**Background**
Owners of private pools want floor, walls and waterline cleaned without a hose or a mains cable in the water. They need a cordless tracked pool cleaner: a battery robot that drives itself, scrubs and filters. One person carries it to the pool, lifts it out full of water and empties it.

The maker is a mid-sized pool equipment firm with moulding presses and an assembly line. Its usual suppliers cover machining, sheet metal, castings, extrusions, rubber, textiles, electronics and printed parts.

**Goals**
- Clean pools up to 10 x 6 m, driving at 10 m/min or more.
- Run a longest cycle of four hours on one charge.
- Filter at least 12 m³/h at full power, hold back grains of 0.2 mm and store at least 2.5 litres of dirt.
- Let a wet hand start it and choose among four programmes, without a phone.
- Build 20,000 a year at a works cost of no more than 220 euros.

**Constraints**
- No more than 480 mm long, 430 mm wide and 280 mm high, and 9 kg drained.
- IP68 at 2.5 m depth, in chlorinated water and summer sun.
- No more than 30 V DC anywhere, charging included, as the rules for equipment in pool water demand.
- Lifting: 240 N on the grip. Set down hard: 160 N on one wheel. Misuse: 1 N m on any control that turns.
- A child's finger, 5.6 mm thick, must not reach the pump's moving blades when the robot is ready to run.
- The owner empties and rinses it without tools. A service workshop can change the battery.

## Design

**What the pool asks**

The mass budget is 8 kg. Three times that weight is 8 x 9.81 x 3 = 235 N, which agrees with the 240 N lift; twice the weight on one wheel gives the 160 N. The hardest driving case is the wall, where the tracks need grip as well as torque.

**1. Flood the hull and keep one box dry**

A sealed hull is the obvious layout. A tub of 290 x 286 x 118 mm displaces 9.8 litres, so an 8 kg robot would float, and ballast would break the 9 kg limit. The hull therefore floods. Motors, battery and main board share one dry box. Four foam floats, and four stainless plates in the front half, trim the robot to an estimated 6 N under water.

Separate motor pods outside the hull lose on width: 290 + 2 x 80 = 450 mm. Inside the box, the motors leave the width at 386 mm over the wheel triangles.

**2. Seven cells, because of 30 V**

Seven lithium cells charge to 7 x 4.2 = 29.4 V. Eight would reach 33.6 V. Seven cells of 5 Ah hold 127.8 Wh. At a mean of 32 W that would be 3.99 h, and 3.2 h once a fifth of the capacity is lost to age. So the controller holds the longest programme to a mean of 25 W: 127.8 x 0.8 / 25 = 4.1 h. Six cells would then give 3.5 h.

**3. Keep the track's load off the sealed shaft**

A gearmotor directly on the rear wheel would carry 160 N about 62 mm beyond its face. On an 8 mm shaft that is 160 x 62 / 50.3 = about 197 MPa, near the yield of annealed 316. So each wheel turns on a moulded stub of the chassis, 22 mm across with a 2.7 mm wall. At its root the same load gives 160 x 24.75 x 11 / 7,770 = 5.6 MPa.

The motor drives through a 12-tooth pinion and a 48-tooth ring, module 1.5.
- Motor: 0.5 N m at 96 rpm. Wheel: 24 rpm and 1.8 N m after losses.
- Speed: the track's pitch line lies at 75.8 mm, so 2π x 0.0758 x 24 = 11.4 m/min.
- Pull: 2 x 1.8 / 0.0758 = 47 N. If each brush takes 0.3 N m, an estimate, half of this remains for driving against 6 N of weight.

The TPU track is moulded 8.8 mm short on a length of about 984 mm, or 0.9 %, and needs no tensioner. Its lugs lie alternately on either side of a guide ring on each wheel, which holds it on both ways.

**4. Let the tracks turn the brushes**

Two brush motors would add 0.76 kg, two sealed shafts and their drivers. The cost target speaks against them. A 36-tooth ring on the front wheel drives a 20-tooth idler and a 12-tooth brush gear, three times as fast as the wheel. The fin tips run at 20 m/min over a floor that passes at 11.4, so they scrub.

All four wheels carry both gear rings, although each place uses one. One mould then makes 80,000 equal wheels a year.

**5. One stream that cleans and holds the wall**

Water enters a slot of 116 x 20 mm underneath, lifts a flap, crosses the basket's 180 micron mesh and leaves through an axial pump. The pump points 45 degrees up and back, so its reaction pushes the robot forward and onto the surface. An upright jet would only press.

The duct's free area is π(32² - 11²) = 2,837 mm². At 3,000 rpm and 52 mm blade pitch the flow without slip is 27 m³/h; I expect about 17. That gives 1.66 m/s and 7.9 N of thrust, 5.6 N each way. On a wall it leaves only 0.4 N of weight to the tracks. At 12 m³/h it would leave 3.2 N with 2.8 N of pressure, and the tracks would probably slip. Climbing needs nearly full flow and a clean basket.

The pump's inlet lies open when the basket is out. Bars every 18 degrees would leave gaps of 8 to 10 mm there, and a child's finger is 5.6 mm thick. So 36 bars and the duct's four legs stand 3.2 to 4.3 mm apart, and a hoop ties the bars' lower ends against spreading. Bars and hoop lie outside the duct's rim, so the mould needs no slides for them. About 2,450 mm² stay free between them, against 2,837 in the duct; the flow that this costs has to be measured, since climbing needs it.

A sponge seal on the tub's rim and a lip round the basket limit what the pump draws past the mesh. At an estimated 3.5 kPa, suction pulls the front wall with 0.0035 x 290 x 118 = 120 N, so two ribs 20 mm deep stiffen it. A lip on the shell backs the rear wall.

**6. Lift by the nose, empty from the top**

The shell's front beam is the grip. Hung by it, the robot drains through four windows and a flap in the rear wall. Forks on the shell drop over two chassis lugs, 4 x 12 mm with rounded corners. If the lugs take the whole 240 N, each bends at 120 x 2 / 29 = 8 MPa.

Basket and lid lift out together. A drawer underneath would have to be opened with the robot upside down and dripping.

**7. A control without a hole into the dry side**

A knob turns through four settings and is pushed for power. Its magnet is read through the closed wall of a clear pod, so no shaft needs a seal. Touch keys would react to water.

**8. Materials and cables**

Outer parts in the sun are mostly ASA; the chassis, of which only the edges show, is ABS. The box is flame-retardant PC-ABS, since it holds the battery. Wheels are acetal on changeable HDPE bushes. The pump's flange is cast stainless steel and lies in the stream, where it sheds the motor's heat.

Five cables plug into the box. Charger, wall sensors, knob and lamp have 3, 4, 5 and 6 poles, so no plug fits a socket of another kind. No cable crosses a moving joint.

**Making**
- Injection moulding for nearly all plastic parts: 20,000 a year pays for the tools. The hull's walls are about 2.5 to 3.5 mm, mostly with 0.5 to 1 degree of draft; slides form side holes.
- Pressed rubber for flaps and seals; floats foamed in shut tools.
- Mesh die-cut and moulded into the basket.
- Pump flange investment cast, with its seats turned in one chucking.
- Ballast stamped.
- Bought: motors, battery, shaft seals, connectors, relief valve and screws.

**Assembly**
1. Build motors, seals and sockets into the housing; close it on the base with battery, board and gasket; leak-test it.
2. Add impeller and guide ring.
3. Fit scraper, drain flap, rear cover and ballast to the chassis, then the box. The pinions' journals line it up before its four screws are tightened.
4. Add charging socket, rim seal and brush rollers.
5. Plug in the cables with the shell beside the tub, lower it and drive six screws from below.
6. Fit the other gears, wheels and tracks, then side panels, wheel covers and basket.

The owner needs no tool for the basket. For the battery, a workshop removes tracks, wheels, pinions, outlet grille and shell. I accept that slow job for a box with few openings.

**Check against the brief**
- Size: met, about 420 x 386 x 247 mm over brushes, triangles and knob, against 480 x 430 x 280.
- Mass: not shown; 8 kg is a budget against 9, and the parts' masses have to be added up.
- Speed and pool size: 11.4 m/min against 10, met at the motors' rated 24 V. At an empty pack's 21 V and the same load it falls below 10, so the motors need a slightly faster gear to hold it to the end. The two brushes, together 268 mm wide, sweep 3.1 m² a minute, or 60 m² in about 20.
- Walls and waterline: to be tested; the grip depends on nearly full flow. If the tracks slip, float or flow must grow.
- Four hours: not shown. A mean of 25 W gives 4.1 h once a fifth of the capacity is lost to age, but the track motors alone are rated at 24 W. The whole cycle's power must be added up before release. At the pump's full 63 W shaft power the pack lasts under two hours, so the longest programme runs the pump slower on the floor, and at full speed only on the walls. How much climbing that allows, and how well the slower pump cleans, has to be tested.
- Filtered flow: to be tested. If a fifth leaks past the seals, 13.6 of 17 m³/h is filtered.
- Grain size: not shown. The mesh's 180 micron isn't in the model yet, and what leaks past the seals isn't filtered; that leak has to be measured and closed.
- Dirt volume: met, just over 3 litres against 2.5.
- Control: met, four settings and a push. There is no separate emergency stop.
- Voltage: met, 29.4 V against 30; the charger must hold it within 2 %.
- IP68 at 2.5 m: to be tested, above all the three rotating shafts in sandy water.
- Chlorine and sun: open. Lid and top cover need UV-stabilised PC-ABS or ASA; acetal wheels and 301 steel detent springs need an ageing test or other materials.
- Grip, wheel and knob loads: lugs and stubs reach 8 and 5.6 MPa, and ABS yields near 40; the whole load paths and the knob's stops are to be tested.
- Finger: met by the gaps, 4.1 to 4.3 mm at the outlet and 3.2 to 4.3 mm between the bars and legs at the pump's inlet; under the bars' hoop it is 4.6 mm at most. That a pushing finger doesn't spread the bars is to be tested. No switch notices a missing basket. Only the water electrodes can keep the pump off then, and only in air; to be tested.
- Emptying and battery change: met, the latter slowly.
- Volume: moulding suits 20,000 a year, but press and assembly times have yet to be worked out.
- Cost: not costed; the parts list must be priced against 220 euros. Geared brushes, brushed track motors and shared wheels serve it.
- Other weak spots: a slack track must be replaced, and a dirty basket raises the suction that bends the tub's walls; their bending must be calculated for a blocked mesh.

design.py (build123d, millimetres) builds the pieces and their assembly, and ends with product, the parts list, where each made piece names the folder of its shop programs. Its other words: bodies: what moves as one, the first standing still; joins: how the copies of a body hold; joints: a tree, each at 0 in the pose drawn; stops: copies that meet at the end of a range; couples: gears, screws, belts and cables; followers: pushed along until they touch; rolls: how it runs on the floor; springs: their two ends; cables: drawn only; order: each copy with the way it comes from, and how far; show: about six seconds of the product at work; along: threaded on before the wire is fixed; limbs: a latch, tab or flap that bends as part of its piece; yearly: how many are made in a year; spec: the ratings, loads, sizes and flows of such a product; drives: what moves each axis. Part 1 of 4:

FILE: design.py
"""Cordless tracked pool cleaner. x runs across (+x is its left), the nose points to -y, z is up from the floor."""
import functools
from math import acos, asin, atan2, cos, degrees, hypot, radians, sin, sqrt, tan

from build123d import *


WALL = 2.5
DRAFT = 1
FINE_DRAFT = 0.5
SHUT_OFF = 3.5  # the lean of faces where the halves of a mould meet
WELD_SINK = 0.3  # welded pieces are drawn standing on their energy directors, before the weld sinks them so far
GATE_ROOM = 0.6  # left free over the stub of a gate
PILOT = {2.9: 2.4, 3.5: 2.9, 4.2: 3.4}  # cored holes for tapping screws
CLEAR = {2.9: 3.4, 3.5: 4, 4.2: 4.7}
WIDE_CLEAR, WIDE_SEAT = 5.3, 10.6  # for a 4.2 screw and its boss, where two large mouldings meet

# Running gear. Heights on an axle count outward from the chassis wall.
AXLE_Y, AXLE_Z = 127, 81
WALL_X = 145
TRACK_IN, TRACK_OUT, TRACK_TIP = 73.5, 78, 81
TRACK_FROM, TRACK_WIDTH, TRACK_RIBS = 9, 31.5, 66
WHEEL_RIBS, RUN_LUGS, LUG_R, GUIDE_Z, GUIDE_W, GUIDE_PLAY = 30, 16, 70, 21, 2.5, 0.5
TRACK_STRETCH = 2.2  # each wheel draws its end of the track out so far: 0.9 %, about 25 N in each run
TRACK_HALF = AXLE_Y - TRACK_STRETCH
STUB_R, STUB_END, STUB_BOSS, BUSH_PEG_R = 11, 33, 15, 15.5
WEB_Z, RIM_END, COVER_BACK, HOOK_R, HOOK_W = 27.5, 33, 37.3, 45, 11
COVER_R, COVER_FACE, COVER_RIM = 72.5, 39.5, 42
TRIANGLE_R, PEAK_R, PEG_R = 67, 27, 30
FACET_HEIGHTS = dict(corner=1.5, edge=3.5, peak=8.5, centre=5)

# Gears, module 1.5, 20 degrees: 4:1 down to the rear wheel, 3:1 up from the front wheel to the brush
MODULE, PRESSURE_ANGLE, BACKLASH, FACE_WIDTH = 1.5, 20, 0.3, 8
PINION_TEETH, PINION_SHIFT, DRIVE_RING_TEETH, BRUSH_RING_TEETH, IDLER_TEETH = 12, 0.4, 48, 36, 20
BRUSH_RING_Z, DRIVE_RING_Z, BRUSH_GEAR_Z, PINION_Z = 5.5, 16, 4.8, 15
JOURNAL_D, GEAR_BUSH_D, IDLER_STUB_D, IDLER_STUB_END, IDLER_PAD, IDLER_BUSH_D, END_PLAY = 14, 19, 11, 9, 1.4, 18, 0.3
MOTOR_Z = 74
WHEEL_PLAY = 0.35  # the track draws the rear wheel so far toward its pinion, through the play of its bush
PINION_REACH = MODULE * ((DRIVE_RING_TEETH + PINION_TEETH) / 2 + PINION_SHIFT) + WHEEL_PLAY
MOTOR_Y = AXLE_Y - sqrt(PINION_REACH**2 - (AXLE_Z - MOTOR_Z) ** 2)

# Brushes
BRUSH_Y, BRUSH_Z, BRUSH_X, BRUSH_LENGTH = -167, 43.5, 6, 134
FINS, FIN_R, LIP_R, MAT_R = 18, 44.5, 36.5, 31.5  # the thin lips reach 1 mm past the tracks and fold back, so that one of them always wipes the floor
CORE_R, CORE_KEYS, KEY_W, HEX_AF, HEX_DEPTH, MAT_STRETCH = 28, 3, 4, 11, 18, 1.2
BRUSH_PIN_D, BRUSH_PIN_LENGTH, FLOOD_HOLES, FLOOD_D, FLOOD_R = 8, 40, 6, 10, 18
SUPPORT_R, SUPPORT_TOP, SUPPORT_SCREW_Z = 26, 84, 56
BRUSH_REACH = hypot(BRUSH_Y + AXLE_Y, BRUSH_Z - AXLE_Z)
IDLER_REACH = MODULE * (BRUSH_RING_TEETH + IDLER_TEETH) / 2
IDLER_SPAN = MODULE * ((IDLER_TEETH + PINION_TEETH) / 2 + PINION_SHIFT) - 0.05
IDLER_ANGLE = atan2(BRUSH_Z - AXLE_Z, BRUSH_Y + AXLE_Y) - acos((IDLER_REACH**2 + BRUSH_REACH**2 - IDLER_SPAN**2) / (2 * IDLER_REACH * BRUSH_REACH))
IDLER_Y, IDLER_Z = -AXLE_Y + IDLER_REACH * cos(IDLER_ANGLE), AXLE_Z + IDLER_REACH * sin(IDLER_ANGLE)

# Upper shell. Its skin is one cubic B-spline: rows of control points from the chin over the tower to the tail, left half.
SHELL_X, SHELL_BOTTOM, RIM_R = 151, 27, 76.5
BEAM_COLUMNS = (22, 60, 88, 108, 124, 136)
BEAM_ROWS = ((-166, 12), (-191, 34), (-204, 65), (-205, 99), (-192, 134), (-165, 154), (-130, 156), (-96, 154))
TOWER_ROWS = (
    ((22, -66, 156), (60, -66, 156), (88, -66, 156), (108, -64, 153), (124, -62, 152), (136, -62, 152)),
    ((22, -32, 203), (62, -33, 202), (98, -33, 192), (115, -33, 165), (125, -32, 150), (136, -30, 151)),
    ((23, 13, 233), (65, 11, 231), (96, 8, 208), (112, 6, 171), (124, 5, 151), (136, 5, 151)),
    ((23, 66, 245), (62, 58, 236), (86, 48, 208), (102, 45, 173), (121, 45, 152), (136, 45, 151)),
    ((21, 115, 245), (55, 98, 233), (69, 80, 203), (86, 80, 172), (115, 88, 153), (136, 88, 151)),
    ((17, 135, 224), (44, 112, 212), (54, 90, 193), (75, 102, 168), (110, 118, 151), (136, 125, 149)),
    ((14, 105, 194), (35, 99, 188), (52, 104, 173), (79, 123, 155), (109, 141, 142), (136, 150, 142)),
    ((15, 111, 166), (40, 119, 162), (64, 133, 151), (87, 148, 137), (112, 163, 127), (136, 171, 128)),
    ((19, 144, 137), (50, 151, 134), (77, 164, 124), (100, 176, 114), (119, 182, 108), (136, 187, 108)),
    ((22, 178, 108), (58, 181, 104), (86, 186, 95), (106, 190, 88), (122, 194, 85), (136, 197, 83)),
    ((22, 189, 72), (60, 190, 69), (88, 192, 63), (108, 194, 60), (124, 196, 58), (136, 197, 57)),
    ((22, 184, 36), (60, 185, 35), (88, 186, 35), (108, 186, 34), (124, 187, 33), (136, 187, 32)),
    ((22, 168, 12), (60, 168, 12), (88, 168, 12), (108, 167, 12), (124, 166, 12), (136, 165, 12)),
)
RIM_COLUMNS = (143, 146, 152)
RIM_FRONT, RIM_RUN, RIM_REAR = (242, 217, 192, 167, 141, 116), (-129, -96, -62, -30, 5, 45, 88, 127), (69, 47, 25, 3, -19, -41, -63)
SEAM_Y, SEAM_Z, SEAM_LEAN, CAP_RISE = 14, 203.5, 42, 8.5  # where lid, top cover and shell meet
SEAT_Z, SEAT_FRONT = 149, -137
SEAT_EDGE = ((97, -137), (105.5, -124), (113, -103), (120.5, -70), (125.5, -30))
WELL_X, WELL_FRONT, WELL_REAR, WELL_TOP, WELL_BOTTOM = 88.8, -118, 15.5, 215, 143
HANDLE_X, HANDLE_FRONT, HANDLE_REAR, HANDLE_TOP, HANDLE_BOTTOM = 85, -182, -150, 160, 91
MOUTH_X, MOUTH_TOP, MOUTH_R, CHEEK_R = 146, 90, 10, 69
SENSOR_X, SENSOR_Y, SENSOR_Z, WINDOW_W, WINDOW_H, WINDOW_OUT, BEZEL_W, BEZEL_H, BEZEL_DEPTH = 112, -183, 127, 29.5, 15, 3, 34.5, 20, 18
OUTLET_Y, OUTLET_Z, OUTLET_D, PUMP_TILT = 136.5, 146, 70, 45
PORT_X, PORT_Z, TETHER_X, TETHER_Z = 86, 85, 69, 104
PILLAR_X, PILLAR_YS, PILLAR_TOP = 136, (-100, 0, 58), 134
CAP_SCREWS, DECK_END = ((48, 46), (37, 86)), 95
FLOAT_POSTS, FLOAT_TOP, POST_D, POST_LENGTH = ((114, -72), (114, -28), (112, 88), (112, 114)), 141, 8, 22
FINGER_Y, FINGER_W, FINGER_X, DETENT_Z = -50.5, 16, 88.2, 120
LAMP_Y, LAMP_W, LAMP_CABLE_X, SENSOR_CABLE_X, OVER_FLOATS = -125, 146, 100, 106, FLOAT_TOP + 3.5
HANDLE_RIB_XS, SENSOR_TAB_X, SENSOR_SCREW_Y, SENSOR_TAB_Z = (20, 55), 10, -163.5, 136.6
SKIRT_REAR, SKIRT_BOTTOM, SKIRT_T, FORK_PLAY = -124, 104, 2, 0.3
TAIL_LIP_X, TAIL_LIP_T, TAIL_LIP_BOTTOM, TAIL_LIP_PLAY = 70, 1.6, 102, 0.2

# Lid and top cover share one skin: arches from the nose to the tail of the tower, left half.
HOOD_ROWS = (
    ((23, -131, 222), (58, -131, 222), (81, -131, 214), (94, -131, 196), (94, -131, 166), (97, -131, 140)),
    ((25, -113, 230), (63, -113, 229), (87, -112, 220), (103, -113, 200), (106, -114, 169), (110, -116, 140)),
    ((25, -70, 237), (68, -69, 234), (90, -69, 225), (106, -70, 203), (115, -72, 172), (122, -75, 140)),
    ((25, -1, 237), (70, -1, 235), (87, -4, 227), (99, -10, 206), (114, -21, 173), (131, -31, 140)),
    ((23, 54, 234), (65, 51, 232), (79, 46, 226), (88, 38, 206), (101, 22, 174), (122, 5, 140)),
    ((19, 98, 232), (50, 90, 231), (64, 82, 225), (73, 72, 206), (86, 53, 174), (109, 29, 140)),
    ((15, 123, 229), (39, 112, 228), (53, 102, 221), (63, 91, 204), (77, 67, 174), (98, 42, 140)),
    ((14, 130, 221), (36, 119, 217), (49, 105, 208), (58, 92, 194), (70, 71, 168), (89, 50, 140)),
    ((14, 120, 208), (36, 113, 201), (46, 102, 190), (54, 89, 177), (64, 71, 159), (84, 52, 140)),
)
SEAM_GAP = 0.6
NOSE_W, NOSE_H, NOSE_Y, NOSE_Z = 186, 70, -135.5, 187.5
PANEL_W, PANEL_H, PANEL_Y, PANEL_T = 174, 60, -130, 1.6
BAR_W, BAR_H, BAR_Z, DOT_X = 87, 5.2, 185, 65
GRIP_X, GRIP_FRONT, GRIP_FLOOR = 49, 15, 217
FINGER_ROOM_X, FINGER_ROOM_Z = 39, 218.5
VENT_D, LID_VENT_XS, LID_VENT_Z, COVER_VENT = 3, (-25, 0, 25), 229, (56, 28)  # they let the air out as the robot sinks
LID_SCREWS, LID_BOSS_TOPS, LID_X = ((58, -85), (58, -20)), (228, 231.5), 122.5

# Knob. Heights count from the floor of its well.
KNOB_Y, KNOB_Z, KNOB_D, KNOB_TOP, KNOB_RIBS, KNOB_WELL_D = 71, 229.5, 37, 17, 60, 46
ARC_R, ARC_W, ARC_SPAN, DIAL_R, BUTTON_R = 9, 2, 80, 13, 6.5
TICK_R, TICK_LENGTH, TICK_W, TICK_DEPTH = 28, 4, 1, 0.4
KNOB_TURN, KNOB_STEPS, KNOB_PUSH, DETENT_R, BALL_D, BALL_Z, DIMPLE, MAGNET_D, MAGNET_Z = 90, 4, 0.8, 13, 3, 8, 0.6, 4, 1.4
POD_R, PLUG_R, POD_BOTTOM, POD_EAR_R, POD_CABLE_R, KNOB_BOARD_Z, STEM_END = 27, 19, -14, 32, 16, -9, -4

# Side panels
PANEL_X, PANEL_HALF, PANEL_ARC = 184, 70, 74.3
BLANK_W, BLANK_H, BLANK_Z = 31, 16, 127.5
SCOOP = dict(top_rear=(44, 85), top_front=(-48, 67), low_front=(-78, 18), low_rear=(44, 42), deep_top=(24, 76), deep_low=(26, 52))
SCOOP_DEPTH = 7
CLIP_Y, CLIP_ZS, CLIP_W, CLIP_T, RAIL_Z = 42, (34, 118), 10, 2.4, 131

# Chassis
FLOOR_Z, TUB_FRONT, TUB_REAR, TUB_TOP, SIDE_R = 21, -120, 166, 139, 68.5
RIM_LOW, RAMP_FROM, RAMP_TO = 107, 110, 158  # the rim falls under the tail
RIM_SEAL_W, RIM_SEAL_H, RIM_SEAL_LEG, RIM_SQUEEZE = 6, 4, 2, 1.1  # the rim and the basket's well are sealed, so that the pump draws through the inlet and the mesh
FRONT_RIB_ZS, FRONT_RIB_X, FRONT_RIB_DEPTH = (100, 131), 110, 20
CHEEK_LUG_Y, CHEEK_LUG_Z, CHEEK_LUG, CHEEK_LUG_OUT = -168, 112, (4, 12), 6
INLET_X, INLET_FRONT, INLET_REAR, INLET_TOP = 58, -82, -62, 36
SCRAPER_Y, SCRAPER_X, SCRAPER_T = -45, 88, 3
DRAIN_XS, DRAIN_W, DRAIN_Z, DRAIN_H, DRAIN_PLUG_XS, DRAIN_PLUG_Z, DRAIN_PLUG_D = (26, 78), 44, 44, 14, range(-104, 105, 52), 58, 4
BALLAST_X, BALLAST_Y, BALLAST_Z, BALLAST_T, BALLAST_PITCH = 109, -68, 30.5, 3, 60
REAR_SCREW_XS, REAR_SCREW_Z, AXLE_RIB_YS = (-120, 0, 120), 30.6, (112, 126)
SLOT_X, SLOT_PITCH, SLOT_COUNT = 18, 9, 11

# Basket, 3.2 litres
BASKET_X, BASKET_FRONT, BASKET_REAR, BASKET_BOTTOM, BASKET_TOP, BASKET_WALL, BASKET_R = 86, -111, 10, 26, 202, 2, 10
BASKET_Y = (BASKET_FRONT + BASKET_REAR) / 2
MESH_Z, MESH_H, MESH_T, MESH_SIDE_W, MESH_END_W = 87, 110, 0.3, 100, 150
CHUTE_TOP, FLAP_PEG_Y, FLAP_PEG_XS, FLAP_PEG_D = 60, -82.5, (-45, 0, 45), 2.5
HINGE_Y, HINGE_Z, HINGE_X, KNUCKLE_R, KNUCKLE_W, HINGE_PIN_D = 11.2, 206, 68, 3.2, 8, 3
LATCH_Y, LATCH_T, LATCH_SCREW_X, LATCH_SCREW_Z, LATCH_END, BARB_Z = -112.5, 3, 8, 208.5, 131, 152
WELL_SEAL_Z, WELL_SEAL_T, WELL_SEAL_LIP, WELL_SEAL_FOLD = 145, 1.5, 0.7, 0.6
COVER_TOP, BASKET_LIFT, LID_OPEN = BASKET_TOP + WALL, 200, 127

# Motor box
BOX_X, BOX_FRONT, BOX_REAR, BOX_Z, BOX_WALL, SHOULDER_Z, TURRET_X, TURRET_Z = 112.8, 19.5, 145.5, 34, 3.5, 102, 50, 124
FLANGE_W, FLANGE_T, BASE_T = 11, 4, 4
BOX_SCREWS = (*((x, y) for x in (20, 62, 100) for y in (13.5, 151.5)), (118.5, 47), (118.5, 117))
BOX_FEET, FOOT_Z, FLANGE_BOSS_Z = ((131, 24), (131, 135)), 25.5, 24.2
BOX_SOCKETS = {"charger": (-66, 40), "knob": (66, 40), "lamp": (80, 64), "left sensor": (94, 40), "right sensor": (-94, 40)}
POLES = {"charger": 3, "sensor": 4, "knob": 5, "lamp": 6}  # no plug goes into a socket of another kind
VALVE, VALVE_GROOVE, PLUG_TOP, ELECTRODE_X, ELECTRODE_Y = (-80, 64), 1.15, 30, 12, 38
SEAT_X, SEAT_DEPTH, MOTOR_WALL, CAP_PCD, CAP_T, SPIGOT_R = 119.5, 8, 4, 48, 3, 17.5
MOTOR_PCD, MOTOR_PILOT, SHAFT_D, SHAFT_FLAT, DRIVE_SHAFT, PUMP_SHAFT, PUMP_MOTOR_LENGTH = 28, 22, 8, 7, 32, 30, 38
SEAL_D, SEAL_W = 16, 7  # DIN 3760, 8 x 16 x 7
MOTOR_X = SEAT_X - SEAT_DEPTH - MOTOR_WALL
BATTERY, BATTERY_Y, BATTERY_Z, COLLAR_Z = (160, 74, 23), 102, 28.5, 40  # seven cells of 21.2 x 70.8 side by side, the protection board at one end, and their wrap
PAD_Y, PAD_T = 114, 5
BOARD, BOARD_Y, BOARD_Z, BOARD_T = (200, 38), 44, 41, 1.6
BOARD_HOLES = tuple((x, y) for x in (-70, 0, 70) for y in (-15, 15))
SOCKETS = {"battery": (-59, 11), "charger": (-66, 1.5), "pump": (-35, -13), "pump Hall": (-11, -13), "left motor": (83.5, -13.5), "right motor": (-83.5, -13.5),
           "left sensor": (95, -3), "right sensor": (-95.5, -3), "knob": (66.5, -5), "lamp": (84, 9.5), "electrodes": (0, -6.5)}

# Pump. Heights count along its axis from the outlet
PUMP_SEAT, PUMP_WINDOW, IMPELLER_Z, RING_TOP, RING_BOTTOM, RING_R, FOOT_X, LEG_X = -58, 54, -38.5, -6, -39, 32, 38.3, 43
PUMP_MOTOR_D, PUMP_FLANGE_R, PUMP_FLANGE_T, PUMP_EAR_R, PUMP_EAR_ANGLE = 48, 31, 4, 34, 54
PUMP_SPIGOT_R, SPIGOT_DEPTH, PILOT_DEPTH, SEAL_BOSS_D, SEAL_BOSS_TOP = 26, 4.5, 2, 20.6, 18
BLADES, BLADE_PITCH, BLADE_SPAN, BLADE_T, BLADE_Z, HUB_R, VANES = 4, 52, 72, 2.4, 1.5, 11, 5
GUARD_BARS, GUARD_RINGS, HUB_GATE_R, GRILLE_SPOKES, GRILLE_RING_R, GRILLE_GAP = 40, (16, 21.5, 27), 6.5, 6, 21, 0.25

SEAM = Plane((0, SEAM_Y, SEAM_Z), x_dir=(1, 0, 0), z_dir=(0, cos(radians(SEAM_LEAN)), -sin(radians(SEAM_LEAN))))
CAP_PLANE = Plane((0, SEAM_Y, SEAM_Z), x_dir=(1, 0, 0), z_dir=(0, -sin(radians(CAP_RISE)), cos(radians(CAP_RISE))))
PUMP = Pos(0, OUTLET_Y, OUTLET_Z) * Rot(X=-PUMP_TILT)
KNOB = Pos(0, KNOB_Y, KNOB_Z)
HERE = (Location(),)
CUT, KEEP = Mode.SUBTRACT, Mode.INTERSECT


# ---------------------------------------------------------------- sketches and features

def lean(height, angle=DRAFT):
    return abs(height) * tan(radians(angle))


def polar(r, angle):
    return r * cos(radians(angle)), r * sin(radians(angle))


def outline(*points, r=0):
    with BuildSketch() as sketch:
        with BuildLine():
            Polyline(*points, close=True)
        make_face()
        if r:
            fillet(sketch.vertices(), r)
    return sketch.sketch


def rect(x0, x1, y0, y1, r=0):
    return outline((x0, y0), (x1, y0), (x1, y1), (x0, y1), r=r)


def panel(w, h, r=0, x=0, y=0):
    return rect(x - w / 2, x + w / 2, y - h / 2, y + h / 2, r)


def stadium(w, h, x=0, y=0):
    with BuildSketch() as sketch:
        with Locations((x, y)):
            SlotOverall(w, h) if w > h else Circle(h / 2)
    return sketch.sketch


def sector(r0, r1, span):
    with BuildSketch() as sketch:
        with BuildLine():
            for r in (r0, r1):
                ThreePointArc(polar(r, -span / 2), (r, 0), polar(r, span / 2))
            for angle in (-span / 2, span / 2):
                Line(polar(r0, angle), polar(r1, angle))
        make_face()
    return sketch.sketch


def d_section(play=0):
    """The motors' 8 mm shaft with its flat."""
    with BuildSketch() as sketch:
        Circle(SHAFT_D / 2 + play)
        add(rect(SHAFT_FLAT - SHAFT_D / 2 + play, SHAFT_D, -SHAFT_D, SHAFT_D), mode=CUT)
    return sketch.sketch


def gear(teeth, shift=0, thin=0):
    """Involute spur gear with a tooth on +x; thin comes off all round."""
    pitch = MODULE * teeth / 2
    base, root, tip = pitch * cos(radians(PRESSURE_ANGLE)), pitch + MODULE * (shift - 1.25) - thin, pitch + MODULE * (1 + shift * 0.75) - thin
    involute = lambda r: degrees(tan(acos(base / r)) - acos(base / r))
    half = 90 / teeth + degrees((shift * MODULE * tan(radians(PRESSURE_ANGLE)) - BACKLASH / 4 - thin * 1.2) / pitch) + involute(pitch)
    start = max(base, root)
    flank = [(r, half - involute(r)) for r in (start + (tip - start) * (k / 4) ** 1.5 for k in range(5))]
    with BuildSketch() as sketch:
        with BuildLine():
            for k in range(teeth):
                a, step = k * 360 / teeth, 360 / teeth
                for side in (-1, 1):
                    Spline(*(polar(r, a + side * w) for r, w in flank))
                    if root < base:
                        Line(polar(root, a + side * flank[0][1]), polar(base, a + side * flank[0][1]))
                ThreePointArc(polar(tip, a - flank[-1][1]), polar(tip, a), polar(tip, a + flank[-1][1]))
                ThreePointArc(polar(root, a + flank[0][1]), polar(root, a + step / 2), polar(root, a + step - flank[0][1]))
        make_face()
    return sketch.sketch


def spots(points, z=0):
    return [Pos(x, y, z) for x, y in points]


def pairs(points):
    return [(side * x, y) for side in (1, -1) for x, y in points]


def ring(count, r=0, start=0):
    return [Rot(Z=start + k * 360 / count) * Pos(r, 0) for k in range(count)]


def along_x(y, z, side=1, x=0):
    return Location(Plane((side * x, y, z), x_dir=(0, side, 0), z_dir=(side, 0, 0)))


def along_y(x, z, way=1, y=0):
    return Location(Plane((x, y, z), x_dir=(-way, 0, 0), z_dir=(0, way, 0)))


def pattern(solid, at, both, mode):
    """Adds a feature at each place; both: on the right side too."""
    copies = [place * s for place in at for s in solid.solids()]
    add(copies + [copy.mirror(Plane.YZ) for copy in copies if both], mode=mode)


def pad(sketch, start, end, draft=0, along="z", at=HERE, both=False, mode=Mode.ADD):
    """Extrudes a sketch from start to end, narrowing by the draft. The sketch is (x, y), (y, z) along x, or (x, z) along y."""
    plane, sign = {"z": (Plane.XY, 1), "x": (Plane.YZ, 1), "y": (Plane.XZ, -1)}[along]
    solids = [extrude(face, abs(end - start), taper=draft, mode=Mode.PRIVATE) for face in sketch.faces()]
    solids = [solid if solid.center().Z * sign * (end - start) > 0 else solid.mirror(Plane.XY) for solid in solids]
    pattern(Compound(solids), [place * Location(plane.offset(sign * start)) for place in at], both, mode)


def turn(*points, at=HERE, both=False, mode=Mode.ADD):
    """Revolves a profile of (radius, height)."""
    pattern(revolve((Plane.XZ * outline(*points)).faces(), Axis.Z, mode=Mode.PRIVATE), at, both, mode)


def post(d, start, end, draft=FINE_DRAFT, **where):
    """A boss, pin or cored hole, d across at start."""
    turn((0, start), (d / 2, start), (d / 2 - lean(end - start, draft), end), (0, end), **where)


def hole(d, start, end, lead=0, draft=0, **where):
    """A hole with a lead-in chamfer at start."""
    mouth = [(d / 2 + lead, start), (d / 2, start + (lead if end > start else -lead))] if lead else [(d / 2, start)]
    turn((0, start), *mouth, (d / 2 - lean(end - start, draft), end), (0, end), mode=CUT, **where)


def pilot(screw, start, end, **where):
    """The cored hole for a tapping screw."""
    hole(PILOT[screw], start, end, 0.3, FINE_DRAFT, **where)


def weld_ridge(path, z, way):
    """An energy director along a closed path, which is a function of how far it is grown."""
    pad(path(0.4) - path(-0.4), z, z + way * WELD_SINK, 40)


def knurl(bore_r, start, end, count):
    """Ribs that the bore crushes by 0.2 mm: twice what the two mouldings scatter."""
    pad(outline((bore_r - 0.4, -0.6), (bore_r + 0.2, 0), (bore_r - 0.4, 0.6)), start, end, at=ring(count))


def pull_plug(d, grip, at):
    """A rubber stud that is pulled through a hole of d until its barb lies behind a wall grip thick."""
    stem, barb = d / 2 - 0.05, d * 0.65
    turn((0, 0), (stem, 0), (stem, -grip), (barb, -grip), (barb, -grip - 0.5), (d * 0.35, -grip - d), (0, -grip - d), at=at)


def blend(sections, along="z", at=HERE, both=False, mode=Mode.ADD):
    """A ruled loft through (sketch, place along the axis)."""
    plane, sign = {"z": (Plane.XY, 1), "x": (Plane.YZ, 1), "y": (Plane.XZ, -1)}[along]
    pattern(loft([(plane.offset(sign * place) * sketch).face() for sketch, place in sections], ruled=True, mode=Mode.PRIVATE), at, both, mode)


def drafted_teeth(teeth, shift, start, end, **where):
    """A gear that is full at end, and thinner by the draft at start."""
    blend([(gear(teeth, shift, lean(end - start, FINE_DRAFT)), start), (gear(teeth, shift), end)], **where)


def faceted(facets):
    return Solid(Shell([Face(Wire.make_polygon(facet)) for facet in facets])).fix()


def on_spline(points, t):
    """The point at t on the clamped cubic B-spline of these control points."""
    spans = len(points) - 3
    knots, first = [0] * 3 + list(range(spans + 1)) + [spans] * 3, max(min(int(t), spans - 1), 0)
    near = list(points[first:first + 4])
    for level in (1, 2, 3):
        for j in range(3, level - 1, -1):
            share = (t - knots[first + j]) / (knots[first + j + 4 - level] - knots[first + j])
            near[j] = near[j - 1] * (1 - share) + near[j] * share
    return near[3]


def skin(rows, wall, steps):
    """Points on the surface of a half net of control points, wall under it; steps a span along and across."""
    net = [[Vector(-x, y, z) for x, y, z in row[::-1]] + [Vector(*p) for p in row] for row in rows]
    grid = []
    for i in range((len(net) - 3) * steps[0] + 1):
        here, ahead = ([on_spline(column, i / steps[0] + du) for column in zip(*net)] for du in (0, 0.001))
        grid.append([])
        for j in range((len(here) - 3) * steps[1] + 1):
            v = j / steps[1]
            point = on_spline(here, v)
            grid[-1].append(point - (on_spline(here, v + 0.001) - point).cross(on_spline(ahead, v) - point).normalized() * wall)
    return grid


def arch(points):
    return Wire([Edge.make_spline(points, parameters=list(range(len(points)))), Edge.make_line(points[-1], points[0])])


@functools.cache
def shell_body(wall=0):
    """The shell's skin as a solid. At the sides it rises to a bead that follows the tracks."""
    corner = RIM_R + 2.2  # control points stand outside the arc that they make
    rim = [(-AXLE_Y + polar(corner, a)[0], AXLE_Z + polar(corner, a)[1]) for a in RIM_FRONT] + [(y, AXLE_Z + RIM_R) for y in RIM_RUN]
    rim += [(AXLE_Y + polar(corner - 0.3, a)[0], AXLE_Z + polar(corner - 0.3, a)[1]) for a in RIM_REAR]
    rows = [[(x, y, z) for x in BEAM_COLUMNS] for y, z in BEAM_ROWS] + [list(row) for row in TOWER_ROWS]
    for row, (y, z) in zip(rows, rim):
        row += [(RIM_COLUMNS[0], (row[-1][1] + y) / 2, (row[-1][2] + z) / 2), (RIM_COLUMNS[1], y, z), (RIM_COLUMNS[2], y, z)]
    sections = [list(column) for column in zip(*skin(rows, wall, (2, 2)))]
    for k, side in ((0, -1), (-1, 1)):
        sections[k] = [Vector(side * RIM_COLUMNS[-1], p.Y, p.Z) for p in sections[k]]
    return Solid.make_loft([arch(section) for section in sections])


@functools.cache
def hood_body(wall=0):
    """The skin of lid and top cover as a solid."""
    sections, (_, foot_y, foot_z) = skin(HOOD_ROWS, wall, (3, 3)), HOOD_ROWS[-1][-1]
    sections[0] = [Vector(p.X, HOOD_ROWS[0][0][1], p.Z) for p in sections[0]]
    sections[-1] = [Vector(p.X, foot_y + p.Z - foot_z, p.Z) for p in sections[-1]]
    return Solid.make_loft([arch(section) for section in sections])


def cap_level(y):
    return SEAM_Z + lean(y - SEAM_Y, CAP_RISE)


# ---------------------------------------------------------------- body

def lid_place(grow=0):
    """What the lid takes out of the shell: its seat in the deck and the leaning face of the tower."""
    edge = [(x + grow, y - grow * (y == SEAT_FRONT)) for x, y in SEAT_EDGE]
    with BuildPart() as room:
        with BuildSketch() as plan:
            with BuildLine():
                for side in (1, -1):
                    Spline(*((side * x, y) for x, y in edge))
                    Line((side * edge[-1][0], edge[-1][1]), (side * edge[-1][0], 120))
                Line(edge[0], (-edge[0][0], edge[0][1]))
                Line((edge[-1][0], 120), (-edge[-1][0], 120))
            make_face()
        room.pending_faces.clear()
        pad(plan.sketch, SEAT_Z - grow, 270)
        split(bisect_by=SEAM.offset(grow), keep=Keep.BOTTOM)
    return room.part


def well(grow=0):
    return rect(-WELL_X - grow, WELL_X + grow, WELL_FRONT - grow, WELL_REAR + grow, 12 + grow)


def handle_slot(grow=0):
    return rect(-HANDLE_X - grow, HANDLE_X + grow, HANDLE_FRONT - grow, HANDLE_REAR + grow, 13 + grow)


def bezel_outline(grow=0):
    return panel(BEZEL_W + 2 * grow, BEZEL_H + 2 * grow, 3 + grow)


SENSORS = [along_y(side * SENSOR_X, SENSOR_Z, -1, SENSOR_Y) for side in (1, -1)]
SENSOR_SCREWS = spots(pairs([(SENSOR_X + k * SENSOR_TAB_X, SENSOR_SCREW_Y) for k in (1, -1)]))


def tub_plan(grow=0, r=0):
    return rect(-WALL_X - grow, WALL_X + grow, TUB_FRONT - grow, TUB_REAR + grow, r)


def under_rim(rise=0):
    """What lies under the tub's rim, seen from the side."""
    return outline((-220, 0), (TUB_REAR + 5, 0), (TUB_REAR + 5, RIM_LOW + rise), (RAMP_TO, RIM_LOW + rise), (RAMP_FROM, TUB_TOP + rise), (-220, TUB_TOP + rise))


def lamp_windows(grow=0):
    return [panel(width + 2 * grow, 4.4 + 2 * grow, 1, x) for width, x in ((BAR_W + 3, 0), (BAR_H + 3, DOT_X), (BAR_H + 3, -DOT_X))]


def sealing_rib():
    """Presses the seal on the tub's rim. Its three slots hold the cables of lamp and sensors while the shell goes on.."""
    top = AXLE_Z + RIM_R
    with BuildPart() as rib:
        pad(tub_plan(0.9 - WALL / 2, 2), top, RIM_LOW, FINE_DRAFT)
        pad(tub_plan(-0.9 - WALL / 2 + lean(top - RIM_LOW, FINE_DRAFT), 1), RIM_LOW, top, FINE_DRAFT, mode=CUT)
        pad(under_rim(RIM_SEAL_H - RIM_SQUEEZE), -SHELL_X, SHELL_X, along="x", mode=CUT)
        pad(outline((-1.7, TUB_TOP), (-1.5, SEAT_Z - WALL), (1.5, SEAT_Z - WALL), (1.7, TUB_TOP)), TUB_FRONT - 1, TUB_FRONT + 4, along="y",
            at=spots((x, 0) for x in (LAMP_CABLE_X, SENSOR_CABLE_X, -SENSOR_CABLE_X)), mode=CUT)
    return rib.part


def beam_skirt():
    """Closes an end of the front beam. Its fork drops over the lug on the chassis's cheek, which takes the pull on the handle.."""
    y, half, top = CHEEK_LUG_Y, CHEEK_LUG[0] / 2 + FORK_PLAY, CHEEK_LUG_Z + CHEEK_LUG[1] / 2 - 1
    plate = outline((-210, SKIRT_BOTTOM), (y + 16, SKIRT_BOTTOM), (SKIRT_REAR, TUB_TOP), (SKIRT_REAR, 165), (-210, 165))
    mouth = outline((y - half - 2, SKIRT_BOTTOM - 1), (y + half + 2, SKIRT_BOTTOM - 1), (y + half, SKIRT_BOTTOM + 3), (y + half, top), (y - half, top), (y - half, SKIRT_BOTTOM + 3))
    with BuildPart() as skirt:
        pad(plate - mouth - stadium(0, 2 * half, y, top), 0, SKIRT_T, along="x", at=[Pos(MOUTH_X, 0, MOUTH_TOP) * Rot(Y=-FINE_DRAFT) * Pos(0, 0, -MOUTH_TOP)])
    return skirt.part


def tail_lip():
    """Reaches down inside the rim seal, and holds the tub's rear wall under the sealing rib against the pump's suction.."""
    back = TUB_REAR - (WALL + RIM_SEAL_W) / 2 - TAIL_LIP_PLAY
    section = lambda grow, lead=0: rect(-TAIL_LIP_X - grow, TAIL_LIP_X + grow, back - TAIL_LIP_T - grow, back + grow - lead)
    with BuildPart() as lip:
        blend([(section(lean(TUB_TOP - RIM_LOW, FINE_DRAFT)), TUB_TOP), (section(0), RIM_LOW), (section(-0.1, 0.7), TAIL_LIP_BOTTOM)])
    return lip.part


def make_upper_shell():
    pillars = spots((PILLAR_X, y) for y in PILLAR_YS)
    with BuildPart() as room:
        add(shell_body(WALL))
        add(sealing_rib(), mode=CUT)
        add(lid_place(WALL), mode=CUT)
        pad(rect(-120, 120, -30, DECK_END - SEAM_Y), -WALL, 60, at=[Location(CAP_PLANE)], mode=CUT)  # deck under the top cover
        pad(well(WALL), WELL_TOP, WELL_BOTTOM, FINE_DRAFT, mode=CUT)
        pad(handle_slot(WALL), HANDLE_TOP, HANDLE_BOTTOM, 1.5, mode=CUT)
        pad(rect(-215, -174, 20, MOUTH_TOP - 2) - stadium(0, 2 * CHEEK_R, -AXLE_Y, AXLE_Z), MOUTH_X, MOUTH_X + WALL, along="x", both=True, mode=CUT)
        blend([(rect(-215, SKIRT_REAR, 10, 170) - stadium(0, 2 * (RIM_R - inset), -AXLE_Y, AXLE_Z), x) for inset, x in ((4.1, MOUTH_X), (3.9, SHELL_X + 2))], "x", both=True, mode=CUT)
        add(tail_lip(), mode=CUT)
        pattern(beam_skirt(), HERE, True, CUT)
        post(9.4, 156, PILLAR_TOP, at=pillars, both=True, mode=CUT)
        for x in HANDLE_RIB_XS:
            blend([(rect(x - t, x + t, -210, HANDLE_FRONT), z) for t, z in ((1, 150), (0.55, 100))], both=True, mode=CUT)
        post(6.4, 156, SENSOR_TAB_Z, at=SENSOR_SCREWS, mode=CUT)
        turn((2.1, 165), (5.2, 165), (4.9, FLOAT_TOP), (POST_D / 2, FLOAT_TOP), (POST_D / 2 - 0.2, FLOAT_TOP - POST_LENGTH + 1), (POST_D / 2 - 0.8, FLOAT_TOP - POST_LENGTH),
             (2.55, FLOAT_TOP - POST_LENGTH), at=spots(FLOAT_POSTS), both=True, mode=CUT)
    with BuildPart() as shell:
        add(shell_body())
        pad(rect(-SHELL_X, SHELL_X, -220, 220), SHELL_BOTTOM, 270, mode=KEEP)
        pad(handle_slot(), HANDLE_TOP, HANDLE_BOTTOM - 10, 1.5, mode=CUT)
        fillet([e for e in shell.edges(Select.NEW) if e.center().Z > 120], 3)
        add(lid_place(), mode=CUT)
        pad(rect(-130, 130, -12, 140), 0, 60, at=[Location(CAP_PLANE)], mode=CUT)
        add(room.part, mode=CUT)
        pad(well(), WELL_TOP, WELL_BOTTOM - 5, FINE_DRAFT, mode=CUT)
        pad(outline((-MOUTH_X - 1, 0), (MOUTH_X + 1, 0), (MOUTH_X, MOUTH_TOP), (-MOUTH_X, MOUTH_TOP), r=MOUTH_R), -150, -220, along="y", mode=CUT)
        pad(bezel_outline(0.1), BEZEL_DEPTH, -6, DRAFT, at=SENSORS, mode=CUT)
        hole(OUTLET_D, 20, -12, at=[PUMP])
        pad(panel(22, 16, 4, PORT_X, PORT_Z), 175, 200, along="y", mode=CUT)
        hole(4, 170, 195, at=[along_y(TETHER_X, TETHER_Z)])
        for window in lamp_windows(0.3):
            pad(window, SEAT_Z + 1, SEAT_Z - 4, at=[Pos(0, LAMP_Y)], mode=CUT)
        hole(2 * POD_R + 8, 195, 225, at=[Pos(0, KNOB_Y)])
        sleeves = [Pos(x, y, cap_level(y)) for x, y in pairs(CAP_SCREWS)]
        turn((0, -4), (4.4, -4), (4.5, -1.2), (4.4, 1.5), (0, 1.5), at=sleeves)
        hole(CLEAR[3.5], 2, -5, at=sleeves)
        pilot(4.2, PILLAR_TOP, PILLAR_TOP + 14.5, at=pillars, both=True)
        pilot(2.9, SENSOR_TAB_Z, SENSOR_TAB_Z + 8, at=SENSOR_SCREWS)
        # spring fingers that hold the basket down
        pad(outline((FINGER_X, WELL_BOTTOM + 1), (FINGER_X + 0.2, DETENT_Z + 3), (FINGER_X - 2.6, DETENT_Z + 0.5), (FINGER_X - 2.6, DETENT_Z - 0.5), (FINGER_X + 0.4, DETENT_Z - 5),
                    (FINGER_X + 1.8, DETENT_Z - 5), (FINGER_X + 2.3, WELL_BOTTOM + 1)), FINGER_Y - FINGER_W / 2, FINGER_Y + FINGER_W / 2, along="y", both=True)
    return shell.part


LID_BACK = Plane((0, PANEL_Y + PANEL_T + 1.3, SEAT_Z), x_dir=(1, 0, 0), z_dir=(0, 1, -lean(1, 0.6)))  # the inner face of the nose


def make_lid():
    ledge = PANEL_Y + PANEL_T
    with BuildPart() as room:
        add(hood_body(WALL))
        split(bisect_by=LID_BACK, keep=Keep.TOP)
        pad(rect(-GRIP_X - WALL, GRIP_X + WALL, GRIP_FRONT - WALL, 60, 9 + WALL), 245, GRIP_FLOOR - WALL, DRAFT, mode=CUT)
        pad(rect(-FINGER_ROOM_X - WALL, FINGER_ROOM_X + WALL, GRIP_FRONT - 12 - WALL, 30, 2), 245, FINGER_ROOM_Z - WALL, DRAFT, mode=CUT)
        post(7.6, 240, COVER_TOP, at=spots(pairs(LID_SCREWS)), mode=CUT)
    with BuildPart() as lid:
        add(hood_body())
        pad(rect(-LID_X, LID_X, -150, 150), SEAT_Z + SEAM_GAP, 260, DRAFT, mode=KEEP)
        split(bisect_by=SEAM.offset(-SEAM_GAP), keep=Keep.BOTTOM)
        blend([(stadium(NOSE_W + 1, NOSE_H + 1, 0, NOSE_Z), PANEL_Y + 6), (stadium(NOSE_W, NOSE_H, 0, NOSE_Z), NOSE_Y + 1), (stadium(NOSE_W - 2, NOSE_H - 2, 0, NOSE_Z), NOSE_Y)], "y")
        add(room.part, mode=CUT)
        blend([(stadium(NOSE_W - 5, NOSE_H - 4.5, 0, NOSE_Z), NOSE_Y), (stadium(PANEL_W + 1.2, PANEL_H + 1.2, 0, NOSE_Z), PANEL_Y), (stadium(PANEL_W + 1, PANEL_H + 1, 0, NOSE_Z), ledge)], "y", mode=CUT)
        pad(stadium(PANEL_W - 8, PANEL_H - 8, 0, NOSE_Z), PANEL_Y, ledge + 4, along="y", mode=CUT)
        pad(rect(-GRIP_X, GRIP_X, GRIP_FRONT, 60, 9), 245, GRIP_FLOOR, DRAFT, mode=CUT)
        pad(rect(-FINGER_ROOM_X, FINGER_ROOM_X, FINGER_ROOM_Z, FINGER_ROOM_Z + 14, 2), GRIP_FRONT + 3, GRIP_FRONT - 11.5, DRAFT, along="y", mode=CUT)
        hole(VENT_D, GRIP_FRONT - 11, GRIP_FRONT - 16, at=[along_y(x, LID_VENT_Z) for x in LID_VENT_XS])
        for (x, y), top in zip(LID_SCREWS, LID_BOSS_TOPS):
            pilot(3.5, COVER_TOP, top, at=[Pos(x, y)], both=True)
    return lid.part


def light_marks(grow=0):
    return [panel(BAR_W + grow, BAR_H + grow, 1, 0, BAR_Z - NOSE_Z)] + [panel(BAR_H + grow, BAR_H + grow, 1, side * DOT_X, BAR_Z - NOSE_Z) for side in (1, -1)]


def make_nose_panel():
    with BuildPart() as plate:
        pad(stadium(PANEL_W, PANEL_H), 0, -PANEL_T)
        for mark in light_marks(0.3):
            pad(mark, 1, -3, mode=CUT)
    return plate.part


def make_light_guide():
    """Takes the charge light straight up from the lamp under the deck to the bar and dots, whose faces are frosted.
    The groove is its mirror."""
    bar, foot, front = BAR_Z - NOSE_Z, SEAT_Z + 1.5 - NOSE_Z, -3.8
    back, mirror, floor = front - WALL - 0.2, bar - 5.1, -2.9
    with BuildPart() as guide:
        pad(rect(-DOT_X - 6, DOT_X + 6, foot, bar + 5, 1.5), front - WALL, front, DRAFT)
        pad(panel(2 * DOT_X + 8, BAR_H + 2, 1.5, 0, bar), front, -PANEL_T, DRAFT)
        for root, mark in zip(light_marks(0.1), light_marks()):
            blend([(root, -PANEL_T), (mark, 0)])
        pad(outline((mirror, back), (bar + 2.2, back), (bar + 2, floor), (mirror + lean(floor - back, 60), floor)), -DOT_X - 2.5, DOT_X + 2.5, along="x", mode=CUT)
    return guide.part


POD_EARS = ring(3, POD_EAR_R, 90)
SETTINGS = [k * KNOB_TURN / (KNOB_STEPS - 1) for k in range(KNOB_STEPS)]


def make_top_cover():
    with BuildPart() as ticks:
        pad(panel(TICK_W, TICK_LENGTH, 0, 0, -TICK_R), -2, 10, at=[KNOB * Rot(Z=setting) for setting in SETTINGS])
        add(Pos(0, 0, -TICK_DEPTH) * hood_body(), mode=CUT)
    with BuildPart() as room:
        add(hood_body(WALL))
        split(bisect_by=SEAM.offset(WALL), keep=Keep.TOP)
        turn((0, -WALL), (KNOB_WELL_D / 2 - 1, -WALL), (KNOB_WELL_D / 2 + 4, 8), (0, 8), at=[KNOB], mode=CUT)
        post(6.4, 10, POD_BOTTOM + WALL, at=[KNOB * ear for ear in POD_EARS], mode=CUT)
        for x, y in CAP_SCREWS:
            post(7.6, 240, cap_level(y) + 1.5, at=[Pos(x, y)], both=True, mode=CUT)
    with BuildPart() as cover:
        add(hood_body())
        split(bisect_by=CAP_PLANE, keep=Keep.TOP)
        split(bisect_by=SEAM, keep=Keep.TOP)
        split(bisect_by=Plane.XZ.offset(-WELL_REAR), keep=Keep.BOTTOM)
        add([room.part, ticks.part], mode=CUT)
        turn((0, -3), (PLUG_R, -3), (PLUG_R, 0), (KNOB_WELL_D / 2 - 2.5, 0), (KNOB_WELL_D / 2 + 2.5, 8), (0, 8), at=[KNOB], mode=CUT)
        hole(VENT_D, SEAM_Z, 223, 0, FINE_DRAFT, at=[Pos(*COVER_VENT)], both=True)
        pilot(2.9, POD_BOTTOM + WALL, -1, at=[KNOB * ear for ear in POD_EARS])
        for x, y in CAP_SCREWS:
            pilot(3.5, cap_level(y) + 1.5, 228.5, at=[Pos(x, y)], both=True)
    return cover.part


def scoop(depth=0):
    """The facets of the side panel's scoop, or of its back."""
    grow = lambda y, z: (y + depth * 0.4 * (1 if y > 0 else -1), z + depth * 0.4 * (1 if z > 60 else -1))
    rim = [(PANEL_X + 0.2 - depth, *grow(*SCOOP[k])) for k in ("top_rear", "top_front", "low_front", "low_rear")]
    top, low = ((PANEL_X - SCOOP_DEPTH - depth, *SCOOP[k]) for k in ("deep_top", "deep_low"))
    a, b, c, d = rim
    return faceted([rim, (a, top, b), (b, top, low), (b, low, c), (c, low, d), (d, low, top), (d, top, a)])


def tub_inside(z):
    """How much thinner than WALL_X the inside of the tub is at this height."""
    return WALL + lean(TUB_TOP - z, FINE_DRAFT)

def hook(z):
    """Snaps through the chassis's wall.."""
    back, catch = PANEL_X - WALL, WALL_X - tub_inside(z - CLIP_W / 2) - 0.1
    with BuildPart() as arm:
        pad(outline((back, CLIP_Y), (catch, CLIP_Y - 0.4), (catch, CLIP_Y + 0.6), (catch - 0.8, CLIP_Y + 0.6), (catch - 3.2, CLIP_Y - 1), (catch - 3.2, CLIP_Y - CLIP_T + 0.4), (back, CLIP_Y - CLIP_T)), z - CLIP_W, z + CLIP_W)
        pad(panel(20, CLIP_W + 0.7, 0, CLIP_Y, z), back, catch - 4, FINE_DRAFT, along="x", mode=KEEP)
    return arm.part


def make_left_panel():
    back = PANEL_X - WALL
    with BuildPart() as plate:
        with BuildSketch(Plane.YZ.offset(back)):
            add(panel(2 * AXLE_Y, 2 * PANEL_HALF, 0, 0, AXLE_Z))
            with Locations((AXLE_Y, AXLE_Z), (-AXLE_Y, AXLE_Z)):
                Circle(PANEL_ARC, mode=CUT)
            add([rect(90, 140, 0, 170), rect(-140, -90, 0, 170)], mode=CUT)
        extrude(amount=WALL)
        chamfer(plate.faces().sort_by(Axis.X)[-1].edges(), 0.8)
        add(scoop(WALL))
        add(scoop(), mode=CUT)
        pad(panel(BLANK_W + 4, BLANK_H + 4, 3, 0, BLANK_Z), back, back - 1.2, along="x")
        pad(panel(BLANK_W + 1, BLANK_H + 1, 2, 0, BLANK_Z), PANEL_X + 1, PANEL_X - 1.8, along="x", mode=CUT)
        pad(panel(BLANK_W - 5, BLANK_H - 5, 1, 0, BLANK_Z), PANEL_X, back - 2, along="x", mode=CUT)
        for length, y, z in ((44, CLIP_Y + 2, RAIL_Z), (44, -CLIP_Y - 2, RAIL_Z), (136, 0, FLOOR_Z + 1.5)):  # rails that bear on the chassis
            pad(panel(length, 2, 0, y, z), back, WALL_X, FINE_DRAFT, along="x")
        for z in CLIP_ZS:
            add([hook(z), hook(z).mirror(Plane.XZ)])
    return plate.part


def make_right_panel():
    with BuildPart() as plate:
        add(make_left_panel().mirror(Plane.YZ))
    return plate.part


def make_side_blank():
    with BuildPart() as blank:
        pad(panel(BLANK_W, BLANK_H, 1.5), 0, 1.8)
        chamfer(blank.faces().sort_by(Axis.Z)[-1].edges(), 0.3)
        pad(panel(BLANK_W - 5.4, BLANK_H - 5.4, 1), 0, -1.5)
        pad(panel(BLANK_W - 8, BLANK_H - 8, 0.5), -1.5, 0, mode=CUT)
    return blank.part


def tongue(r, reach):
    """A round end that flares toward +x."""
    with BuildSketch() as sketch:
        with BuildLine():
            ThreePointArc(polar(r, 92), (-r, 0), polar(r, -92))
            Polyline(polar(r, -92), (reach, -r - lean(reach, 2)), (reach, r + lean(reach, 2)), polar(r, 92))
        make_face()
    return sketch.sketch


REAR_SCREWS = [along_y(x, REAR_SCREW_Z) for x in REAR_SCREW_XS]


def inlet(grow=0):
    return rect(-INLET_X - grow, INLET_X + grow, INLET_FRONT - grow, INLET_REAR + grow, 3.5 + grow)


def idler_stub(grow=0):
    """Its flat keys the bush."""
    return stadium(0, IDLER_STUB_D + 2 * grow) - rect(-IDLER_STUB_D, IDLER_STUB_D, IDLER_STUB_D / 2 - 1 + grow, IDLER_STUB_D)


def make_chassis():
    """Only its edges show."""
    floor, inner = FLOOR_Z + WALL, WALL_X - WALL
    axles = [along_x(side * AXLE_Y, AXLE_Z, x=WALL_X) for side in (1, -1)]
    pillars = spots((PILLAR_X, y) for y in PILLAR_YS)
    with BuildPart() as room:
        pad(rect(-inner, inner, TUB_FRONT + WALL, TUB_REAR - WALL, 2), TUB_TOP, floor, FINE_DRAFT)
        pad(outline((TUB_REAR - 9, floor), (TUB_REAR + 1, floor), (TUB_REAR + 1, floor + 10)), -WALL_X, WALL_X, along="x", mode=CUT)
        pad(rect(-3.2, 3.2, TUB_REAR - 8.5, TUB_REAR - 1), floor, REAR_SCREW_Z + 3, DRAFT, at=spots((x, 0) for x in REAR_SCREW_XS), mode=CUT)  # bosses for the rear cover
    with BuildPart() as tub:
        cheek = TUB_TOP - RIM_SEAL_LEG - 1
        side = outline((-220, FLOOR_Z), (TUB_REAR - 8, FLOOR_Z), (TUB_REAR, FLOOR_Z + 8), (TUB_REAR, TUB_TOP), (TUB_FRONT, TUB_TOP), (TUB_FRONT, cheek), (-220, cheek)) & under_rim()
        pad(side & (stadium(0, 2 * SIDE_R, -AXLE_Y, AXLE_Z) + rect(TUB_FRONT, TUB_REAR, 0, TUB_TOP)), -WALL_X, WALL_X, along="x")
        pad(rect(-inner + 1.1, inner - 1.1, 0, 170), TUB_FRONT, -220, 0, along="y", mode=CUT)
        pad(outline((inner - 2, TUB_FRONT), (inner - 1.1, TUB_FRONT), (inner - 0.2, -200), (inner - 2, -200)), 0, 170, both=True, mode=CUT)
        add(room.part, mode=CUT)
        for y in AXLE_RIB_YS:  # they back the rear axles
            blend([(rect(x, inner + 1, y - t, y + t), z) for x, t, z in ((130, 1.3, floor), (134, 0.6, 102))], both=True)
        for z in FRONT_RIB_ZS:  # they hold the front wall against the pump's suction, and run out at the cheeks to shed water
            blend([(panel(2 * x, t, 0, 0, z), y) for x, t, y in ((inner, 2, TUB_FRONT), (FRONT_RIB_X, 1.6, TUB_FRONT - FRONT_RIB_DEPTH))], "y")
        pad(panel(*CHEEK_LUG, 1.5, CHEEK_LUG_Y, CHEEK_LUG_Z), WALL_X, WALL_X + CHEEK_LUG_OUT, FINE_DRAFT, along="x", both=True)  # for the forks of the front beam
        # pillars for the shell's screws, open to the side and below
        pad(tongue(8.4, inner - PILLAR_X + 1.4), floor, PILLAR_TOP + 1.5, FINE_DRAFT, at=pillars, both=True)
        pad(tongue(5, 12), FLOOR_Z - 1, PILLAR_TOP - 3, at=pillars, both=True, mode=CUT)
        hole(WIDE_SEAT, PILLAR_TOP + 1.5, PILLAR_TOP, 0.5, at=pillars, both=True)
        hole(WIDE_CLEAR, PILLAR_TOP + 1, PILLAR_TOP - 4, at=pillars, both=True)
        # stub axles, with the pegs that key the bushes and the notch that keys the disc
        turn((PILOT[4.2] / 2 - lean(STUB_BOSS, FINE_DRAFT), 0), (STUB_R, 0), (STUB_R - 0.3, STUB_END - 0.6), (STUB_R - 0.9, STUB_END), (8.6, STUB_END), (8.3, 0.2), (4.4, 0.2), (4.2, STUB_BOSS), (PILOT[4.2] / 2 + 0.4, STUB_BOSS),
             (PILOT[4.2] / 2, STUB_BOSS - 0.4), at=axles, both=True)
        pad(panel(4, 6, 0, 0, STUB_R - 1), STUB_END + 1, STUB_END - 3.5, at=axles, both=True, mode=CUT)
        post(4, 0, 2.6, at=[axle * peg for axle in axles for peg in ring(2, BUSH_PEG_R, 90)], both=True)
        idler = [along_x(IDLER_Y, IDLER_Z, x=WALL_X)]
        post(24, 0, IDLER_PAD, 5, at=idler, both=True)
        pad(idler_stub(), IDLER_PAD, IDLER_STUB_END, FINE_DRAFT, at=idler, both=True)
        pilot(3.5, IDLER_STUB_END, -5, at=idler, both=True)
        hole(GEAR_BUSH_D, 0, -5, 0.4, at=[along_x(MOTOR_Y, MOTOR_Z, x=WALL_X), along_x(BRUSH_Y, BRUSH_Z, x=WALL_X)], both=True)
        for z in CLIP_ZS:
            for y in (1, -1):
                pad(panel(CLIP_T + 0.5, CLIP_W + 0.5, 0, y * (CLIP_Y - 0.5 - CLIP_T / 2), z), WALL_X + 1, inner - 2, along="x", both=True, mode=CUT)
        # the rib between the brushes
        pad(rect(-2.2, 2.2, 21.5, SUPPORT_TOP - 3), TUB_FRONT, BRUSH_Y, FINE_DRAFT, along="y")
        post(6, TUB_FRONT, BRUSH_Y, at=[along_y(0, SUPPORT_SCREW_Z)])
        pilot(2.9, BRUSH_Y, BRUSH_Y + 22, at=[along_y(0, SUPPORT_SCREW_Z)])
        hole(BRUSH_PIN_D + 0.1, -5, 5, at=[along_x(BRUSH_Y, BRUSH_Z)])
        # inlet, basket seats and the scraper's slot
        pad(inlet(WALL), floor, INLET_TOP, DRAFT)
        pad(inlet(), FLOOR_Z, INLET_TOP, DRAFT, mode=CUT)
        pad(inlet(7.5) - inlet(5.5), floor, BASKET_BOTTOM)  # the basket's floor shuts on this ledge
        pad(panel(140, 2), floor, BASKET_BOTTOM, DRAFT, at=spots(((0, -100), (0, -5))))
        pad(panel(2 * SCRAPER_X + 0.6, SCRAPER_T, 0, 0, SCRAPER_Y), FLOOR_Z, floor, mode=CUT)
        # seats of the motor box, ballast and rear cover
        post(WIDE_SEAT + 4, floor, FOOT_Z + 2, DRAFT, at=spots(BOX_FEET), both=True)
        hole(WIDE_SEAT, FOOT_Z + 2, FOOT_Z, 0.6, at=spots(BOX_FEET), both=True)
        hole(WIDE_CLEAR, FLOOR_Z, FOOT_Z + 1, at=spots(BOX_FEET), both=True)
        hole(9.8, FLOOR_Z, FOOT_Z - WALL, at=spots(BOX_FEET), both=True)
        ballast = spots((BALLAST_X, BALLAST_Y + k * BALLAST_PITCH / 2) for k in (1, -1))
        post(8, floor, BALLAST_Z, DRAFT, at=ballast, both=True)
        pilot(3.5, BALLAST_Z, floor - 0.8, at=ballast, both=True)
        pilot(2.9, TUB_REAR, TUB_REAR - 7.6, at=REAR_SCREWS)
        # rear wall: drain windows, holes for their flap, charging socket
        for x in DRAIN_XS:
            pad(panel(DRAIN_W, DRAIN_H, 3, x, DRAIN_Z), TUB_REAR + 1, TUB_REAR - 4.5, DRAFT, along="y", both=True, mode=CUT)
        hole(DRAIN_PLUG_D, TUB_REAR, TUB_REAR - 5, 0.3, FINE_DRAFT, at=[along_y(x, DRAIN_PLUG_Z) for x in DRAIN_PLUG_XS])
        hole(12.3, TUB_REAR, TUB_REAR - 5, at=[along_y(PORT_X, PORT_Z)])
    return tub.part


REAR_LIP = ((159, FLOOR_Z), (174, FLOOR_Z + 3.5))  # its outer face


def make_rear_cover():
    half, (foot, tip) = WALL_X - 4, REAR_LIP
    with BuildPart() as cover:
        pad(outline(foot, tip, (tip[0] - 0.1, tip[1] + 2.3), (foot[0] + 2.6, foot[1] + 2.9)), -half, half, along="x")
        pad(rect(-2.2, 2.2, 163.5, 171.5), FLOOR_Z + 8, FLOOR_Z - 1, FINE_DRAFT, at=spots((SLOT_X + k * SLOT_PITCH, 0) for k in range(SLOT_COUNT)), both=True, mode=CUT)
        pad(rect(-8, 8, TUB_REAR, TUB_REAR + WALL), FLOOR_Z + 3, REAR_SCREW_Z + 3.2, FINE_DRAFT, at=spots((x, 0) for x in REAR_SCREW_XS))  # ears
        hole(CLEAR[2.9] + 0.3, TUB_REAR + WALL, TUB_REAR - 1, at=REAR_SCREWS)
    return cover.part


def make_drain_flap():
    """Opens when the robot is lifted out."""
    with BuildPart() as flap:
        pad(rect(-110, 110, DRAIN_Z - DRAIN_H / 2 - 3 - DRAIN_PLUG_Z, 6, 3), 0, 1.5)
        pull_plug(DRAIN_PLUG_D, tub_inside(DRAIN_PLUG_Z - DRAIN_PLUG_D), spots((x, 0) for x in DRAIN_PLUG_XS))
    return flap.part


def make_scraper():
    """Goes down through the floor's slot until its head seats and its barbs lie under the floor.."""
    t = SCRAPER_T / 2
    half = ((WALL + 2, t + 2.5), (WALL, t + 2.5), (WALL, t), (-0.2, t), (-0.2, t + 0.6), (-2.5, t), (-FLOOR_Z, 0.7))
    with BuildPart() as blade:
        pad(outline(*half, *((y, -z) for y, z in half[::-1])), -SCRAPER_X, SCRAPER_X, along="x")
        pad(rect(-0.8, 0.8, -FLOOR_Z - 1, -8), -3, 3, at=spots((k * SCRAPER_X / 4, 0) for k in range(-3, 4)), mode=CUT)
    return blade.part


def make_ballast():
    """Trims the nose.."""
    with BuildPart() as plate:
        pad(panel(34, 88, 4), 0, BALLAST_T)
        hole(4.5, -1, BALLAST_T + 1, at=spots((0, k * BALLAST_PITCH / 2) for k in (1, -1)))
    return plate.part


def float_block(x0, x1, length, depth, pitch):
    """Closed-cell foam, pushed onto two posts of the shell.."""
    with BuildPart() as block:
        pad(rect(x0, x1, -length / 2, length / 2, 6), 0, -depth, DRAFT)
        fillet(block.faces().sort_by(Axis.Z)[0].edges(), 3)
        post(POST_D - 0.4, 0, -POST_LENGTH - 2, at=spots((0, k * pitch / 2) for k in (1, -1)), mode=CUT)
    return block.part


def make_side_float():
    """Sized to leave the flooded robot about 6 N heavy under water: 2 N on the front axle and 4 N on the rear."""
    return float_block(-21.5, 23.5, 80, 62, FLOAT_POSTS[1][1] - FLOAT_POSTS[0][1])


def make_rear_float():
    return float_block(-52, 26, 50, 37, FLOAT_POSTS[3][1] - FLOAT_POSTS[2][1])


PORT_FACE = Plane((PORT_X, 187.4, PORT_Z), x_dir=(-1, -0.095, 0), z_dir=(-0.095, 1, 0.27))


STRAP_BACK = ((183.6, PORT_Z + 8), (187, TETHER_Z + 5))
